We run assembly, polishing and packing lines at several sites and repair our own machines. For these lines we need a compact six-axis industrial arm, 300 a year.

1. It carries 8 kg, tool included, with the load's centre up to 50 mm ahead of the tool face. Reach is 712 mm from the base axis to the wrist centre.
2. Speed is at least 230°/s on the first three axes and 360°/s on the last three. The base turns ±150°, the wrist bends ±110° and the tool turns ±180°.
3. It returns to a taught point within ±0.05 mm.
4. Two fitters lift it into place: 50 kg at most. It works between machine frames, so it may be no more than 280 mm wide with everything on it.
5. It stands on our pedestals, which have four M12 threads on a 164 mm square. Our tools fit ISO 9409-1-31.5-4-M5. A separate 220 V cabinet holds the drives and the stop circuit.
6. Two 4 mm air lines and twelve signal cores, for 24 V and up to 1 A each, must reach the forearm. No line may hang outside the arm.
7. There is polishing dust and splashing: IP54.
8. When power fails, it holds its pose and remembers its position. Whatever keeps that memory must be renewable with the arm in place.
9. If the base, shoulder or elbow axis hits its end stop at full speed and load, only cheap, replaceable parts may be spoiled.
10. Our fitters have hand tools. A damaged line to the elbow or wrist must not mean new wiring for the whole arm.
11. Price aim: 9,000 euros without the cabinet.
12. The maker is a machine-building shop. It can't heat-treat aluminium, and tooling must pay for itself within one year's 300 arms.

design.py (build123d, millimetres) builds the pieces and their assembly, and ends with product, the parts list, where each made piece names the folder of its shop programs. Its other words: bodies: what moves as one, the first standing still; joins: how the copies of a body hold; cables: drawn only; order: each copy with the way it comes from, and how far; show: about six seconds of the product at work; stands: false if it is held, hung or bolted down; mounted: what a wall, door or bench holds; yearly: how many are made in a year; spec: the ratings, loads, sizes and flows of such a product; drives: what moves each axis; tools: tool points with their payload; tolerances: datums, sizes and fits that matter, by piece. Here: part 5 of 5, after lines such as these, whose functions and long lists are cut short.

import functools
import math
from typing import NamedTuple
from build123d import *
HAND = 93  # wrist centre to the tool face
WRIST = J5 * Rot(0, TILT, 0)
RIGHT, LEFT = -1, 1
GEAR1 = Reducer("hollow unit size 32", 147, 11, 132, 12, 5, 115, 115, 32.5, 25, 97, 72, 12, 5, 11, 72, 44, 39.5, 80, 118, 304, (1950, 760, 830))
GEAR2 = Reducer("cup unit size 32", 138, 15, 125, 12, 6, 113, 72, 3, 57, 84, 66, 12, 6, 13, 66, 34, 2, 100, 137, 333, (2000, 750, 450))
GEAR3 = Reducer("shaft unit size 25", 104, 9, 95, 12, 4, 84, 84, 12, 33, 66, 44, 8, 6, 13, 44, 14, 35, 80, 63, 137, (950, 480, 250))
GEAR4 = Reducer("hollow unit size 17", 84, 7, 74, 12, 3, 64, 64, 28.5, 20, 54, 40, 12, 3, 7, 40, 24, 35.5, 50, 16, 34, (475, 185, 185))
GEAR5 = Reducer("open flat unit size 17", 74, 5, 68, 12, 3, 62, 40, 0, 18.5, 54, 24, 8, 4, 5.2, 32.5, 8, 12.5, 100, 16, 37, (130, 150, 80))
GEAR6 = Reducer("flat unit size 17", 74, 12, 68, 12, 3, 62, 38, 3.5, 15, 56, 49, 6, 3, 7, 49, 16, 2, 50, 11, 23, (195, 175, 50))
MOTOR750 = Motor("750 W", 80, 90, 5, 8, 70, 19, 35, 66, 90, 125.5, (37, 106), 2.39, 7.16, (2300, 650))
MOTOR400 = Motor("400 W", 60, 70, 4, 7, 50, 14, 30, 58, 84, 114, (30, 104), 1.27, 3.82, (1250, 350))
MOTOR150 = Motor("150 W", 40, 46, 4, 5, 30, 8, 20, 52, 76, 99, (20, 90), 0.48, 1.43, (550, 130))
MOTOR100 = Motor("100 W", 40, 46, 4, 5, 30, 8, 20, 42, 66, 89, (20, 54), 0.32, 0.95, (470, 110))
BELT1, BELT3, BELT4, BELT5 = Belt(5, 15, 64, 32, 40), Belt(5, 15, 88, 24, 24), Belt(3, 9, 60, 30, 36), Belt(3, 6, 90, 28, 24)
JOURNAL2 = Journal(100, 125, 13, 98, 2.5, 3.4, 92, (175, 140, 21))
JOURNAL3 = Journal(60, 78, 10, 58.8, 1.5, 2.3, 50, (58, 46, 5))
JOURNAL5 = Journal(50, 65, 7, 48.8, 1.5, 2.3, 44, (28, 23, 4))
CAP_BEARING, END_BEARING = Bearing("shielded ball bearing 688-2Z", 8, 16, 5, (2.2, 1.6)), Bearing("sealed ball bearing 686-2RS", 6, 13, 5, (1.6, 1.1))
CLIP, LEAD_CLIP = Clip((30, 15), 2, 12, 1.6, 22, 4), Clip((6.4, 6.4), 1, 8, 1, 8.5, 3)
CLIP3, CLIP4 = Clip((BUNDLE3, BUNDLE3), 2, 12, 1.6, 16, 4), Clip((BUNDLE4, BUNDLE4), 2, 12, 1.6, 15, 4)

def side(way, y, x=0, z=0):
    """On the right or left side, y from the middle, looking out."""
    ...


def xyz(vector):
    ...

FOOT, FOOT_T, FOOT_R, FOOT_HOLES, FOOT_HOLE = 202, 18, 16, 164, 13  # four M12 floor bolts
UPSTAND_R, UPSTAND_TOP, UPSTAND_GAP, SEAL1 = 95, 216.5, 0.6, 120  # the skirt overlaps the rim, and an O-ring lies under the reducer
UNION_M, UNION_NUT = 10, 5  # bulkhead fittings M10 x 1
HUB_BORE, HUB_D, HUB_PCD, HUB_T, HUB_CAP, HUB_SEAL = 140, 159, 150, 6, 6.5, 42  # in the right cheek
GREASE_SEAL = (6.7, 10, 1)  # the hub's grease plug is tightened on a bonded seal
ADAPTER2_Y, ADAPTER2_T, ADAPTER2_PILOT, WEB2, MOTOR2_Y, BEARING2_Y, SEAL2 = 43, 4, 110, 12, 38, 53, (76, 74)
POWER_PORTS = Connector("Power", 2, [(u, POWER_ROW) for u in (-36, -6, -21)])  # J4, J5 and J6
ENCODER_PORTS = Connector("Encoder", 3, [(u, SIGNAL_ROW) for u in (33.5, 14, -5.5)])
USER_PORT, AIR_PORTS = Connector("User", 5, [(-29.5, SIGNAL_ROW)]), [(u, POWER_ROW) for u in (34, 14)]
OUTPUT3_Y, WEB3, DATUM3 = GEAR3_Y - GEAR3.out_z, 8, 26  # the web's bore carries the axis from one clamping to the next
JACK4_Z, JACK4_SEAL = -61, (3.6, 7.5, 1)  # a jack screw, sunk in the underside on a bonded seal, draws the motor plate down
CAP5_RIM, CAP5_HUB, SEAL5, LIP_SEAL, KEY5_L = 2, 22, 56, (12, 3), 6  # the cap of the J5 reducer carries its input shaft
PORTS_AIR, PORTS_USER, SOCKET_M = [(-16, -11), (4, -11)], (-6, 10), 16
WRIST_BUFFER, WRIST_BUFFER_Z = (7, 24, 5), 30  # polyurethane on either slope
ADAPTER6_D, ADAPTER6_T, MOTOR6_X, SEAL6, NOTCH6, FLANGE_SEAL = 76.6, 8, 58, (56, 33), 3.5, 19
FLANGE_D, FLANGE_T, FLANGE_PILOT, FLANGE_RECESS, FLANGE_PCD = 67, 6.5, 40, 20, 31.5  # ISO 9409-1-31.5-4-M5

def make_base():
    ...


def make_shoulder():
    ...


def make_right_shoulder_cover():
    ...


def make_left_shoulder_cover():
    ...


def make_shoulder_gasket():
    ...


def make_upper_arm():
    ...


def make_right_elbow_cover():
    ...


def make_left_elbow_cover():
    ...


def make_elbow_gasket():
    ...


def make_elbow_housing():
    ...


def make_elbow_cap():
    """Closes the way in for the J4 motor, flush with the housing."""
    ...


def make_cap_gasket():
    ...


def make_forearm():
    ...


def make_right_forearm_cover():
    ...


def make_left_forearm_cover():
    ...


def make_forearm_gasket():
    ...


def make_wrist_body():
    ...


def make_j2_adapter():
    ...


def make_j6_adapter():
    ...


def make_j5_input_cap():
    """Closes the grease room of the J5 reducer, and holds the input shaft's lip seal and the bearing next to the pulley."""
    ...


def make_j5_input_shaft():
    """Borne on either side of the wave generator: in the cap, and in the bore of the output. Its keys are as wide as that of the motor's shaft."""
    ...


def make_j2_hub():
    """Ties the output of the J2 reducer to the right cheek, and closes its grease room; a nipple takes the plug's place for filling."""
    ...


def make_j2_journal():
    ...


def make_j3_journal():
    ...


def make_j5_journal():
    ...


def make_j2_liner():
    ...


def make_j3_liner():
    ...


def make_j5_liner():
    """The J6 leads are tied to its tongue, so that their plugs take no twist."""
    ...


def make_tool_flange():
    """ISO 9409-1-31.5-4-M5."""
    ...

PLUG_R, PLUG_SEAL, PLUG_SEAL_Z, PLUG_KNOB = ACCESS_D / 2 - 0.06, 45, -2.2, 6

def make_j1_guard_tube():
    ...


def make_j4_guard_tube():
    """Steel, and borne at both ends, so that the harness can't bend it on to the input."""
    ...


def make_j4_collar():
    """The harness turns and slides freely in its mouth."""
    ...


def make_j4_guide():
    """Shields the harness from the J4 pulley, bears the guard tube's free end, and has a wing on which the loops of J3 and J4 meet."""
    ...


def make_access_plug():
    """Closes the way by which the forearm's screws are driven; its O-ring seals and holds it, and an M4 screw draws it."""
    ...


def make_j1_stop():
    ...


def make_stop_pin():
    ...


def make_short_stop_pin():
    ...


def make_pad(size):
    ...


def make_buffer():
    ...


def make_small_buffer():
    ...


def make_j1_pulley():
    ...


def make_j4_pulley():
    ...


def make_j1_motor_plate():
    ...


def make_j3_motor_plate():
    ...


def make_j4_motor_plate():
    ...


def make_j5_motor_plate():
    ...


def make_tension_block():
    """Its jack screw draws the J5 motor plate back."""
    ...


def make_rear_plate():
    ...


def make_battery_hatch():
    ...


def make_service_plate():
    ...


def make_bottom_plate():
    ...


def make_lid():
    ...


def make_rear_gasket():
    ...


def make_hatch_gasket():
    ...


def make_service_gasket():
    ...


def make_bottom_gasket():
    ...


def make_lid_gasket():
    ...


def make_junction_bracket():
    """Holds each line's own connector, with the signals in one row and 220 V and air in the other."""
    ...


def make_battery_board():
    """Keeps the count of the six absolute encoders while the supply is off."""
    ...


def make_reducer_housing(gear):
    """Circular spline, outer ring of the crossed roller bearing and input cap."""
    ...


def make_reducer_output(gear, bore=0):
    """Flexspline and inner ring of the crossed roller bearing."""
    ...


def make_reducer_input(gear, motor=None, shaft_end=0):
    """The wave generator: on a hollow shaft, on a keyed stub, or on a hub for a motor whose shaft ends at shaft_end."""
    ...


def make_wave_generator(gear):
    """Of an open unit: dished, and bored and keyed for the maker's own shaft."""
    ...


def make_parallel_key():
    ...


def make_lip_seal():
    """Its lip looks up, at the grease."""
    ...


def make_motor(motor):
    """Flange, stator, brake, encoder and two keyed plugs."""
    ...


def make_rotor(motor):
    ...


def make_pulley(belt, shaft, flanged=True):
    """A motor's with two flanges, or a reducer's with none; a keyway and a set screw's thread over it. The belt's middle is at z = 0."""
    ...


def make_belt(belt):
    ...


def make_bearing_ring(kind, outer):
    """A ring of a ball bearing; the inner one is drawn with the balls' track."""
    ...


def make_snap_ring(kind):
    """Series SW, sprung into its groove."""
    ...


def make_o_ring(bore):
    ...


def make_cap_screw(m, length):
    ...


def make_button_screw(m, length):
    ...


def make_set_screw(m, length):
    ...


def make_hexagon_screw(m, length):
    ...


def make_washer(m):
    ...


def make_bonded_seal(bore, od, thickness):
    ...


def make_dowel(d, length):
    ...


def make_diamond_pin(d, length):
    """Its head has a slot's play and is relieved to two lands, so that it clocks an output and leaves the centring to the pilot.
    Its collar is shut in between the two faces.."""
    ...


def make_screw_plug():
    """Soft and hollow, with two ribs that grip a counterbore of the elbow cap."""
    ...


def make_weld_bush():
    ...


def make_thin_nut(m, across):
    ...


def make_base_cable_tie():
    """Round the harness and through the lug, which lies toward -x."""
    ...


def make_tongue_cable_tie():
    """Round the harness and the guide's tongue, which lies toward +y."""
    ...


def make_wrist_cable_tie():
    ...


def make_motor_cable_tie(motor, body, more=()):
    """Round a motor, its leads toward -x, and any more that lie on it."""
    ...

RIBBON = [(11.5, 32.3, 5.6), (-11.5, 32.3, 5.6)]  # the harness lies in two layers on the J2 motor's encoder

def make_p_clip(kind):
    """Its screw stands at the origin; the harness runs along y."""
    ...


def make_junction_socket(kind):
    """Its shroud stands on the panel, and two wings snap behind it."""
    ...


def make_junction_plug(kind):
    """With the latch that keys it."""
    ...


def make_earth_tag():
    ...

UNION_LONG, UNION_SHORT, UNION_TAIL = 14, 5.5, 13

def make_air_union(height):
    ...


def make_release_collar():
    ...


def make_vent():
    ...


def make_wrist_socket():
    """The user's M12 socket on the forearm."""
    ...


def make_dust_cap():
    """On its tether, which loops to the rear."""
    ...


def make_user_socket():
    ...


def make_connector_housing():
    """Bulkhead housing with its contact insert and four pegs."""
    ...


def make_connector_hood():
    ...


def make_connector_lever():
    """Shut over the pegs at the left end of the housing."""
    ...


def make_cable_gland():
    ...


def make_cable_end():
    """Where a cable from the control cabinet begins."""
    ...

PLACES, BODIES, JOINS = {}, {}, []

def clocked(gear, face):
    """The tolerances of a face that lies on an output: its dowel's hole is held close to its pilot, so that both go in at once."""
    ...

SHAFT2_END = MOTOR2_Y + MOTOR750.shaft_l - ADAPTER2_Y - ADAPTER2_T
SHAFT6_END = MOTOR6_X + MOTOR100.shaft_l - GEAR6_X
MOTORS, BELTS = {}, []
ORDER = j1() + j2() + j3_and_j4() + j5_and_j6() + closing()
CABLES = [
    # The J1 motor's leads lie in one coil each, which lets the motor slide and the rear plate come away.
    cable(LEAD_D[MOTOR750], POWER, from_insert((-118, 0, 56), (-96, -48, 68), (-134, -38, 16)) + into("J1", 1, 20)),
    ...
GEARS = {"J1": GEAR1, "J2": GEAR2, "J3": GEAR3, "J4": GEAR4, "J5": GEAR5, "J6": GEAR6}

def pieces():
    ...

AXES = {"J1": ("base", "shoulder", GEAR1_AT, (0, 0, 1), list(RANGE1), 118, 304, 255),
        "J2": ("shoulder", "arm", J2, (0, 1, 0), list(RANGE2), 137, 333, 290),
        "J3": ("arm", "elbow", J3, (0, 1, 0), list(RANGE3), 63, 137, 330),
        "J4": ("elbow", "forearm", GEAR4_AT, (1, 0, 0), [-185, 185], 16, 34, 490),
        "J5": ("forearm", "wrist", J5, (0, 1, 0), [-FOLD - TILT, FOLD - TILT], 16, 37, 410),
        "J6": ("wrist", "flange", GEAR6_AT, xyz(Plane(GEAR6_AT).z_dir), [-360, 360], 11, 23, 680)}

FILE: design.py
def mechanism():
    """The six axes, and the hinges and couples of what turns fast behind them."""
    joints, couples = [], []
    for axis, (fixed, moved, at, way, travel, *_) in AXES.items():
        _, motor_at, carrier, _ = MOTORS[axis]
        fast = f"{axis} input" if f"{axis} input" in BODIES else f"{axis} motor"
        joints += [{"name": axis, "type": "hinge", "on": fixed, "moves": moved, "at": xyz(at.position), "axis": list(way), "range": travel},
                   *({"name": body, "type": "hinge", "on": carrier, "moves": body, "at": xyz(place.position), "axis": list(way)}
                     for body, place in {fast: at, f"{axis} motor": motor_at}.items())]
        couples.append({"follows": fast, "drive": axis, "ratio": GEARS[axis].ratio * (-1 if carrier == fixed else 1),
                        "between": [f"{axis} reducer input-1", f"{axis} reducer output-1"], "unit": True})
    return {"joints": joints, "couples": couples + BELTS}


def copies(name, piece):
    return [place * piece for place in PLACES[name]]


if __name__ == "__main__":
    assembly = Compound(children=[
        PLACES["J1 reducer housing"][0] * make_reducer_housing(GEAR1),  # J1 reducer housing-1
        PLACES["J1 reducer output"][0] * make_reducer_output(GEAR1),  # J1 reducer output-1
        PLACES["J1 reducer input"][0] * make_reducer_input(GEAR1),  # J1 reducer input-1
        PLACES["J1 pulley"][0] * make_j1_pulley(),  # J1 pulley-1
        PLACES["Pulley 5M 32"][0] * make_pulley(BELT1, MOTOR750.shaft),  # Pulley 5M 32-1
        PLACES["J1 motor plate"][0] * make_j1_motor_plate(),  # J1 motor plate-1
        *copies("750 W motor", make_motor(MOTOR750)),  # 750 W motor
        *copies("750 W rotor", make_rotor(MOTOR750)),  # 750 W rotor
        PLACES["J1 belt"][0] * make_belt(BELT1),  # J1 belt-1
        PLACES["Shoulder"][0] * make_shoulder(),  # Shoulder-1
        *copies("Stop pin", make_stop_pin()),  # Stop pin
        PLACES["Short stop pin"][0] * make_short_stop_pin(),  # Short stop pin-1
        PLACES["J1 stop"][0] * make_j1_stop(),  # J1 stop-1
        PLACES["J1 O-ring"][0] * make_o_ring(SEAL1),  # J1 O-ring-1
        *copies("Buffer", make_buffer()),  # Buffer
        *copies("Small buffer", make_small_buffer()),  # Small buffer
        *copies("Wrist buffer", make_pad(WRIST_BUFFER)),  # Wrist buffer
        PLACES["J1 guard tube"][0] * make_j1_guard_tube(),  # J1 guard tube-1
        PLACES["Base"][0] * make_base(),  # Base-1
        PLACES["Lid gasket"][0] * make_lid_gasket(),  # Lid gasket-1
        PLACES["Lid"][0] * make_lid(),  # Lid-1
        PLACES["Upper arm"][0] * make_upper_arm(),  # Upper arm-1
        PLACES["J2 adapter"][0] * make_j2_adapter(),  # J2 adapter-1
        PLACES["J2 motor O-ring"][0] * make_o_ring(SEAL2[1]),  # J2 motor O-ring-1
        PLACES["J2 O-ring"][0] * make_o_ring(SEAL2[0]),  # J2 O-ring-1
        PLACES["J2 reducer housing"][0] * make_reducer_housing(GEAR2),  # J2 reducer housing-1
        PLACES["J2 reducer output"][0] * make_reducer_output(GEAR2),  # J2 reducer output-1
        PLACES["J2 reducer input"][0] * make_reducer_input(GEAR2, MOTOR750, SHAFT2_END),  # J2 reducer input-1
        PLACES["J2 hub"][0] * make_j2_hub(),  # J2 hub-1
        PLACES["Hub O-ring"][0] * make_o_ring(HUB_SEAL),  # Hub O-ring-1
        PLACES["Grease plug seal"][0] * make_bonded_seal(*GREASE_SEAL),  # Grease plug seal-1
        PLACES["Grease plug"][0] * make_cap_screw(6, 8),  # Grease plug-1
        PLACES["J2 journal"][0] * make_j2_journal(),  # J2 journal-1
        PLACES["J2 liner"][0] * make_j2_liner(),  # J2 liner-1
        PLACES["J2 bearing inner ring"][0] * make_bearing_ring(JOURNAL2, outer=False),  # J2 bearing inner ring-1
        PLACES["J2 bearing outer ring"][0] * make_bearing_ring(JOURNAL2, outer=True),  # J2 bearing outer ring-1
        PLACES["J2 snap ring"][0] * make_snap_ring(JOURNAL2),  # J2 snap ring-1
        PLACES["J3 reducer housing"][0] * make_reducer_housing(GEAR3),  # J3 reducer housing-1
        PLACES["J3 reducer output"][0] * make_reducer_output(GEAR3),  # J3 reducer output-1
        PLACES["J3 reducer input"][0] * make_reducer_input(GEAR3),  # J3 reducer input-1
        PLACES["Pulley 5M 24"][0] * make_pulley(BELT3, MOTOR400.shaft),  # Pulley 5M 24-1
        PLACES["Plain pulley 5M 24"][0] * make_pulley(BELT3, GEAR3.shaft, flanged=False),  # Plain pulley 5M 24-1
        PLACES["J3 motor plate"][0] * make_j3_motor_plate(),  # J3 motor plate-1
        PLACES["400 W motor"][0] * make_motor(MOTOR400),  # 400 W motor-1
        PLACES["400 W rotor"][0] * make_rotor(MOTOR400),  # 400 W rotor-1
        PLACES["J3 belt"][0] * make_belt(BELT3),  # J3 belt-1
        PLACES["J4 reducer housing"][0] * make_reducer_housing(GEAR4),  # J4 reducer housing-1
        PLACES["J4 reducer output"][0] * make_reducer_output(GEAR4),  # J4 reducer output-1
        PLACES["J4 reducer input"][0] * make_reducer_input(GEAR4),  # J4 reducer input-1
        PLACES["J4 pulley"][0] * make_j4_pulley(),  # J4 pulley-1
        PLACES["Pulley 3M 30"][0] * make_pulley(BELT4, MOTOR150.shaft),  # Pulley 3M 30-1
        PLACES["J4 motor plate"][0] * make_j4_motor_plate(),  # J4 motor plate-1
        PLACES["150 W motor"][0] * make_motor(MOTOR150),  # 150 W motor-1
        PLACES["150 W rotor"][0] * make_rotor(MOTOR150),  # 150 W rotor-1
        PLACES["J4 belt"][0] * make_belt(BELT4),  # J4 belt-1
        PLACES["Elbow housing"][0] * make_elbow_housing(),  # Elbow housing-1
        PLACES["Elbow cap"][0] * make_elbow_cap(),  # Elbow cap-1
        PLACES["Cap gasket"][0] * make_cap_gasket(),  # Cap gasket-1
        *copies("Screw plug", make_screw_plug()),  # Screw plug
        PLACES["J4 guide"][0] * make_j4_guide(),  # J4 guide-1
        PLACES["Forearm"][0] * make_forearm(),  # Forearm-1
        PLACES["J4 guard tube"][0] * make_j4_guard_tube(),  # J4 guard tube-1
        PLACES["J4 collar"][0] * make_j4_collar(),  # J4 collar-1
        PLACES["Access plug"][0] * make_access_plug(),  # Access plug-1
        PLACES["Plug O-ring"][0] * make_o_ring(PLUG_SEAL),  # Plug O-ring-1
        PLACES["J3 journal"][0] * make_j3_journal(),  # J3 journal-1
        PLACES["J3 liner"][0] * make_j3_liner(),  # J3 liner-1
        PLACES["J3 bearing inner ring"][0] * make_bearing_ring(JOURNAL3, outer=False),  # J3 bearing inner ring-1
        PLACES["J3 bearing outer ring"][0] * make_bearing_ring(JOURNAL3, outer=True),  # J3 bearing outer ring-1
        PLACES["J3 snap ring"][0] * make_snap_ring(JOURNAL3),  # J3 snap ring-1
        PLACES["J5 reducer housing"][0] * make_reducer_housing(GEAR5),  # J5 reducer housing-1
        PLACES["J5 reducer output"][0] * make_reducer_output(GEAR5, END_BEARING.od),  # J5 reducer output-1
        PLACES["J5 reducer input"][0] * make_wave_generator(GEAR5),  # J5 reducer input-1
        PLACES["J5 input shaft"][0] * make_j5_input_shaft(),  # J5 input shaft-1
        *copies("Parallel key", make_parallel_key()),  # Parallel key
        PLACES["J5 input cap"][0] * make_j5_input_cap(),  # J5 input cap-1
        PLACES["J5 O-ring"][0] * make_o_ring(SEAL5),  # J5 O-ring-1
        PLACES["Lip seal"][0] * make_lip_seal(),  # Lip seal-1
        PLACES["J5 cap bearing inner ring"][0] * make_bearing_ring(CAP_BEARING, outer=False),  # J5 cap bearing inner ring-1
        PLACES["J5 cap bearing outer ring"][0] * make_bearing_ring(CAP_BEARING, outer=True),  # J5 cap bearing outer ring-1
        PLACES["J5 end bearing inner ring"][0] * make_bearing_ring(END_BEARING, outer=False),  # J5 end bearing inner ring-1
        PLACES["J5 end bearing outer ring"][0] * make_bearing_ring(END_BEARING, outer=True),  # J5 end bearing outer ring-1
        PLACES["Pulley 3M 28"][0] * make_pulley(BELT5, MOTOR100.shaft),  # Pulley 3M 28-1
        PLACES["Plain pulley 3M 24"][0] * make_pulley(BELT5, GEAR5.shaft, flanged=False),  # Plain pulley 3M 24-1
        PLACES["J5 motor plate"][0] * make_j5_motor_plate(),  # J5 motor plate-1
        *copies("100 W motor", make_motor(MOTOR100)),  # 100 W motor
        *copies("100 W rotor", make_rotor(MOTOR100)),  # 100 W rotor
        PLACES["J5 belt"][0] * make_belt(BELT5),  # J5 belt-1
        PLACES["Tension block"][0] * make_tension_block(),  # Tension block-1
        PLACES["Wrist body"][0] * make_wrist_body(),  # Wrist body-1
        PLACES["J5 journal"][0] * make_j5_journal(),  # J5 journal-1
        PLACES["J5 liner"][0] * make_j5_liner(),  # J5 liner-1
        PLACES["J5 bearing inner ring"][0] * make_bearing_ring(JOURNAL5, outer=False),  # J5 bearing inner ring-1
        PLACES["J5 bearing outer ring"][0] * make_bearing_ring(JOURNAL5, outer=True),  # J5 bearing outer ring-1
        PLACES["J5 snap ring"][0] * make_snap_ring(JOURNAL5),  # J5 snap ring-1
        PLACES["J6 adapter"][0] * make_j6_adapter(),  # J6 adapter-1
        PLACES["J6 motor O-ring"][0] * make_o_ring(SEAL6[1]),  # J6 motor O-ring-1
        PLACES["J6 O-ring"][0] * make_o_ring(SEAL6[0]),  # J6 O-ring-1
        PLACES["J6 reducer housing"][0] * make_reducer_housing(GEAR6),  # J6 reducer housing-1
        PLACES["J6 reducer output"][0] * make_reducer_output(GEAR6),  # J6 reducer output-1
        PLACES["J6 reducer input"][0] * make_reducer_input(GEAR6, MOTOR100, SHAFT6_END),  # J6 reducer input-1
        PLACES["Tool flange"][0] * make_tool_flange(),  # Tool flange-1
        PLACES["Flange O-ring"][0] * make_o_ring(FLANGE_SEAL),  # Flange O-ring-1
        PLACES["Service plate"][0] * make_service_plate(),  # Service plate-1
        *copies("Short air union", make_air_union(UNION_SHORT)),  # Short air union
        *copies("Metal collar", make_release_collar()),  # Metal collar
        PLACES["Wrist socket"][0] * make_wrist_socket(),  # Wrist socket-1
        PLACES["Dust cap"][0] * make_dust_cap(),  # Dust cap-1
        PLACES["Socket nut"][0] * make_thin_nut(SOCKET_M, 20),  # Socket nut-1
        PLACES["Rear plate"][0] * make_rear_plate(),  # Rear plate-1
        *copies("Air union", make_air_union(UNION_LONG)),  # Air union
        *copies("Blue collar", make_release_collar()),  # Blue collar
        PLACES["Vent"][0] * make_vent(),  # Vent-1
        PLACES["User socket"][0] * make_user_socket(),  # User socket-1
        PLACES["Connector housing"][0] * make_connector_housing(),  # Connector housing-1
        PLACES["P-clip"][0] * make_p_clip(CLIP),  # P-clip-1
        PLACES["J3 P-clip"][0] * make_p_clip(CLIP3),  # J3 P-clip-1
        PLACES["J4 P-clip"][0] * make_p_clip(CLIP4),  # J4 P-clip-1
        *copies("Small P-clip", make_p_clip(LEAD_CLIP)),  # Small P-clip
        PLACES["Junction bracket"][0] * make_junction_bracket(),  # Junction bracket-1
        *copies("Power junction socket", make_junction_socket(POWER_PORTS)),  # Power junction socket
        *copies("Power junction plug", make_junction_plug(POWER_PORTS)),  # Power junction plug
        *copies("Encoder junction socket", make_junction_socket(ENCODER_PORTS)),  # Encoder junction socket
        *copies("Encoder junction plug", make_junction_plug(ENCODER_PORTS)),  # Encoder junction plug
        PLACES["User junction socket"][0] * make_junction_socket(USER_PORT),  # User junction socket-1
        PLACES["User junction plug"][0] * make_junction_plug(USER_PORT),  # User junction plug-1
        *copies("Earth tag", make_earth_tag()),  # Earth tag
        PLACES["Base cable tie"][0] * make_base_cable_tie(),  # Base cable tie-1
        PLACES["J2 cable tie"][0] * make_motor_cable_tie(MOTOR750, 0.34, RIBBON),  # J2 cable tie-1
        PLACES["J4 cable tie"][0] * make_motor_cable_tie(MOTOR150, 0.38),  # J4 cable tie-1
        *copies("Tongue cable tie", make_tongue_cable_tie()),  # Tongue cable tie
        PLACES["Wrist cable tie"][0] * make_wrist_cable_tie(),  # Wrist cable tie-1
        PLACES["Service gasket"][0] * make_service_gasket(),  # Service gasket-1
        *copies("Forearm gasket", make_forearm_gasket()),  # Forearm gasket
        PLACES["Right forearm cover"][0] * make_right_forearm_cover(),  # Right forearm cover-1
        PLACES["Left forearm cover"][0] * make_left_forearm_cover(),  # Left forearm cover-1
        *copies("Elbow gasket", make_elbow_gasket()),  # Elbow gasket
        PLACES["Right elbow cover"][0] * make_right_elbow_cover(),  # Right elbow cover-1
        PLACES["Left elbow cover"][0] * make_left_elbow_cover(),  # Left elbow cover-1
        *copies("Shoulder gasket", make_shoulder_gasket()),  # Shoulder gasket
        PLACES["Right shoulder cover"][0] * make_right_shoulder_cover(),  # Right shoulder cover-1
        PLACES["Left shoulder cover"][0] * make_left_shoulder_cover(),  # Left shoulder cover-1

        PLACES["Battery board"][0] * make_battery_board(),  # Battery board-1
        PLACES["Rear gasket"][0] * make_rear_gasket(),  # Rear gasket-1
        PLACES["Hatch gasket"][0] * make_hatch_gasket(),  # Hatch gasket-1
        PLACES["Battery hatch"][0] * make_battery_hatch(),  # Battery hatch-1
        *copies("Weld bush", make_weld_bush()),  # Weld bush
        PLACES["Bottom gasket"][0] * make_bottom_gasket(),  # Bottom gasket-1
        PLACES["Bottom plate"][0] * make_bottom_plate(),  # Bottom plate-1
        PLACES["Connector hood"][0] * make_connector_hood(),  # Connector hood-1
        *copies("Cable gland", make_cable_gland()),  # Cable gland
        *copies("Cable end", make_cable_end()),  # Cable end
        *copies("Connector lever", make_connector_lever()),  # Connector lever
        *copies("Button screw M3x12", make_button_screw(3, 12)),  # Button screw M3x12
        *copies("Button screw M3x8", make_button_screw(3, 8)),  # Button screw M3x8
        *copies("Button screw M4x12", make_button_screw(4, 12)),  # Button screw M4x12
        *copies("Button screw M4x6", make_button_screw(4, 6)),  # Button screw M4x6
        *copies("Button screw M4x8", make_button_screw(4, 8)),  # Button screw M4x8
        *copies("Cap screw M3x10", make_cap_screw(3, 10)),  # Cap screw M3x10
        *copies("Cap screw M3x12", make_cap_screw(3, 12)),  # Cap screw M3x12
        *copies("Cap screw M3x16", make_cap_screw(3, 16)),  # Cap screw M3x16
        *copies("Cap screw M3x25", make_cap_screw(3, 25)),  # Cap screw M3x25
        *copies("Cap screw M3x6", make_cap_screw(3, 6)),  # Cap screw M3x6
        *copies("Cap screw M3x8", make_cap_screw(3, 8)),  # Cap screw M3x8
        *copies("Cap screw M4x10", make_cap_screw(4, 10)),  # Cap screw M4x10
        *copies("Cap screw M4x12", make_cap_screw(4, 12)),  # Cap screw M4x12
        *copies("Cap screw M4x16", make_cap_screw(4, 16)),  # Cap screw M4x16
        *copies("Cap screw M4x20", make_cap_screw(4, 20)),  # Cap screw M4x20
        *copies("Cap screw M4x25", make_cap_screw(4, 25)),  # Cap screw M4x25
        *copies("Cap screw M4x8", make_cap_screw(4, 8)),  # Cap screw M4x8
        *copies("Cap screw M5x14", make_cap_screw(5, 14)),  # Cap screw M5x14
        *copies("Cap screw M5x16", make_cap_screw(5, 16)),  # Cap screw M5x16
        *copies("Cap screw M5x20", make_cap_screw(5, 20)),  # Cap screw M5x20
        *copies("Cap screw M6x16", make_cap_screw(6, 16)),  # Cap screw M6x16
        *copies("Cap screw M6x30", make_cap_screw(6, 30)),  # Cap screw M6x30
        *copies("Diamond pin 3x8", make_diamond_pin(3, 8)),  # Diamond pin 3x8
        *copies("Dowel 3x8", make_dowel(3, 8)),  # Dowel 3x8
        *copies("Dowel 4x10", make_dowel(4, 10)),  # Dowel 4x10
        *copies("Dowel 5x12", make_dowel(5, 12)),  # Dowel 5x12
        PLACES["Jack screw M3"][0] * make_hexagon_screw(3, 16),  # Jack screw M3-1
        *copies("Jack screw M4", make_hexagon_screw(4, 25)),  # Jack screw M4
        PLACES["Long jack screw"][0] * make_cap_screw(3, 40),  # Long jack screw-1
        PLACES["Bonded seal"][0] * make_bonded_seal(*JACK4_SEAL),  # Bonded seal-1
        *copies("Set screw M3x4", make_set_screw(3, 4)),  # Set screw M3x4
        *copies("Set screw M4x6", make_set_screw(4, 6)),  # Set screw M4x6
        *copies("Thin nut M10", make_thin_nut(UNION_M, 16)),  # Thin nut M10
        *copies("Washer M3", make_washer(3)),  # Washer M3
        *copies("Washer M4", make_washer(4)),  # Washer M4
        *copies("Washer M5", make_washer(5)),  # Washer M5
    ])

product = {
    "name": "Six-axis compact industrial arm",
    "yearly": 300,
    "pieces": pieces(),
    "bodies": BODIES,
    "joins": JOINS,
    **mechanism(),
    "drives": [{"joint": axis, "by": MOTORS[axis][3], "rated": rated, "peak": peak, "speed": speed, "brake": True}
               for axis, (*_, rated, peak, speed) in AXES.items()],
    "tools": [{"on": "Tool flange-1", "at": xyz((WRIST * Pos(HAND)).position), "payload_kg": 8}],
    "cables": CABLES,
    "order": ORDER,
    "show": [{"move": {"J1": -60, "J2": 40, "J3": 5, "J5": 22}, "seconds": 1.2},
             {"move": {"J2": 55, "J3": 5, "J5": 7, "J6": 90}, "seconds": 0.6},
             {"move": {"J1": 0, "J2": -15, "J3": -25, "J4": 90, "J5": -70}, "seconds": 1.2},
             {"move": {"J1": 115, "J2": 35, "J3": 0, "J4": 0, "J5": 32, "J6": -180}, "seconds": 1.3},
             {"move": {"J2": 50, "J3": 0, "J5": 17}, "seconds": 0.5},
             {"move": {"J1": 0, "J2": 0, "J3": 0, "J4": 0, "J5": 0, "J6": 0}, "seconds": 1.4}],
    "tolerances": {"Elbow housing": clocked(GEAR3, side(RIGHT, OUTPUT3_Y))},
    "stands": False,
    "mounted": ["Base-1"],
    "spec": {"grams": 44000, "volts": 220, "mates": [["Tool flange-1", f"PCD {FLANGE_PCD}"], ["Base-1", f"holes {FOOT_HOLES}"]]},
}
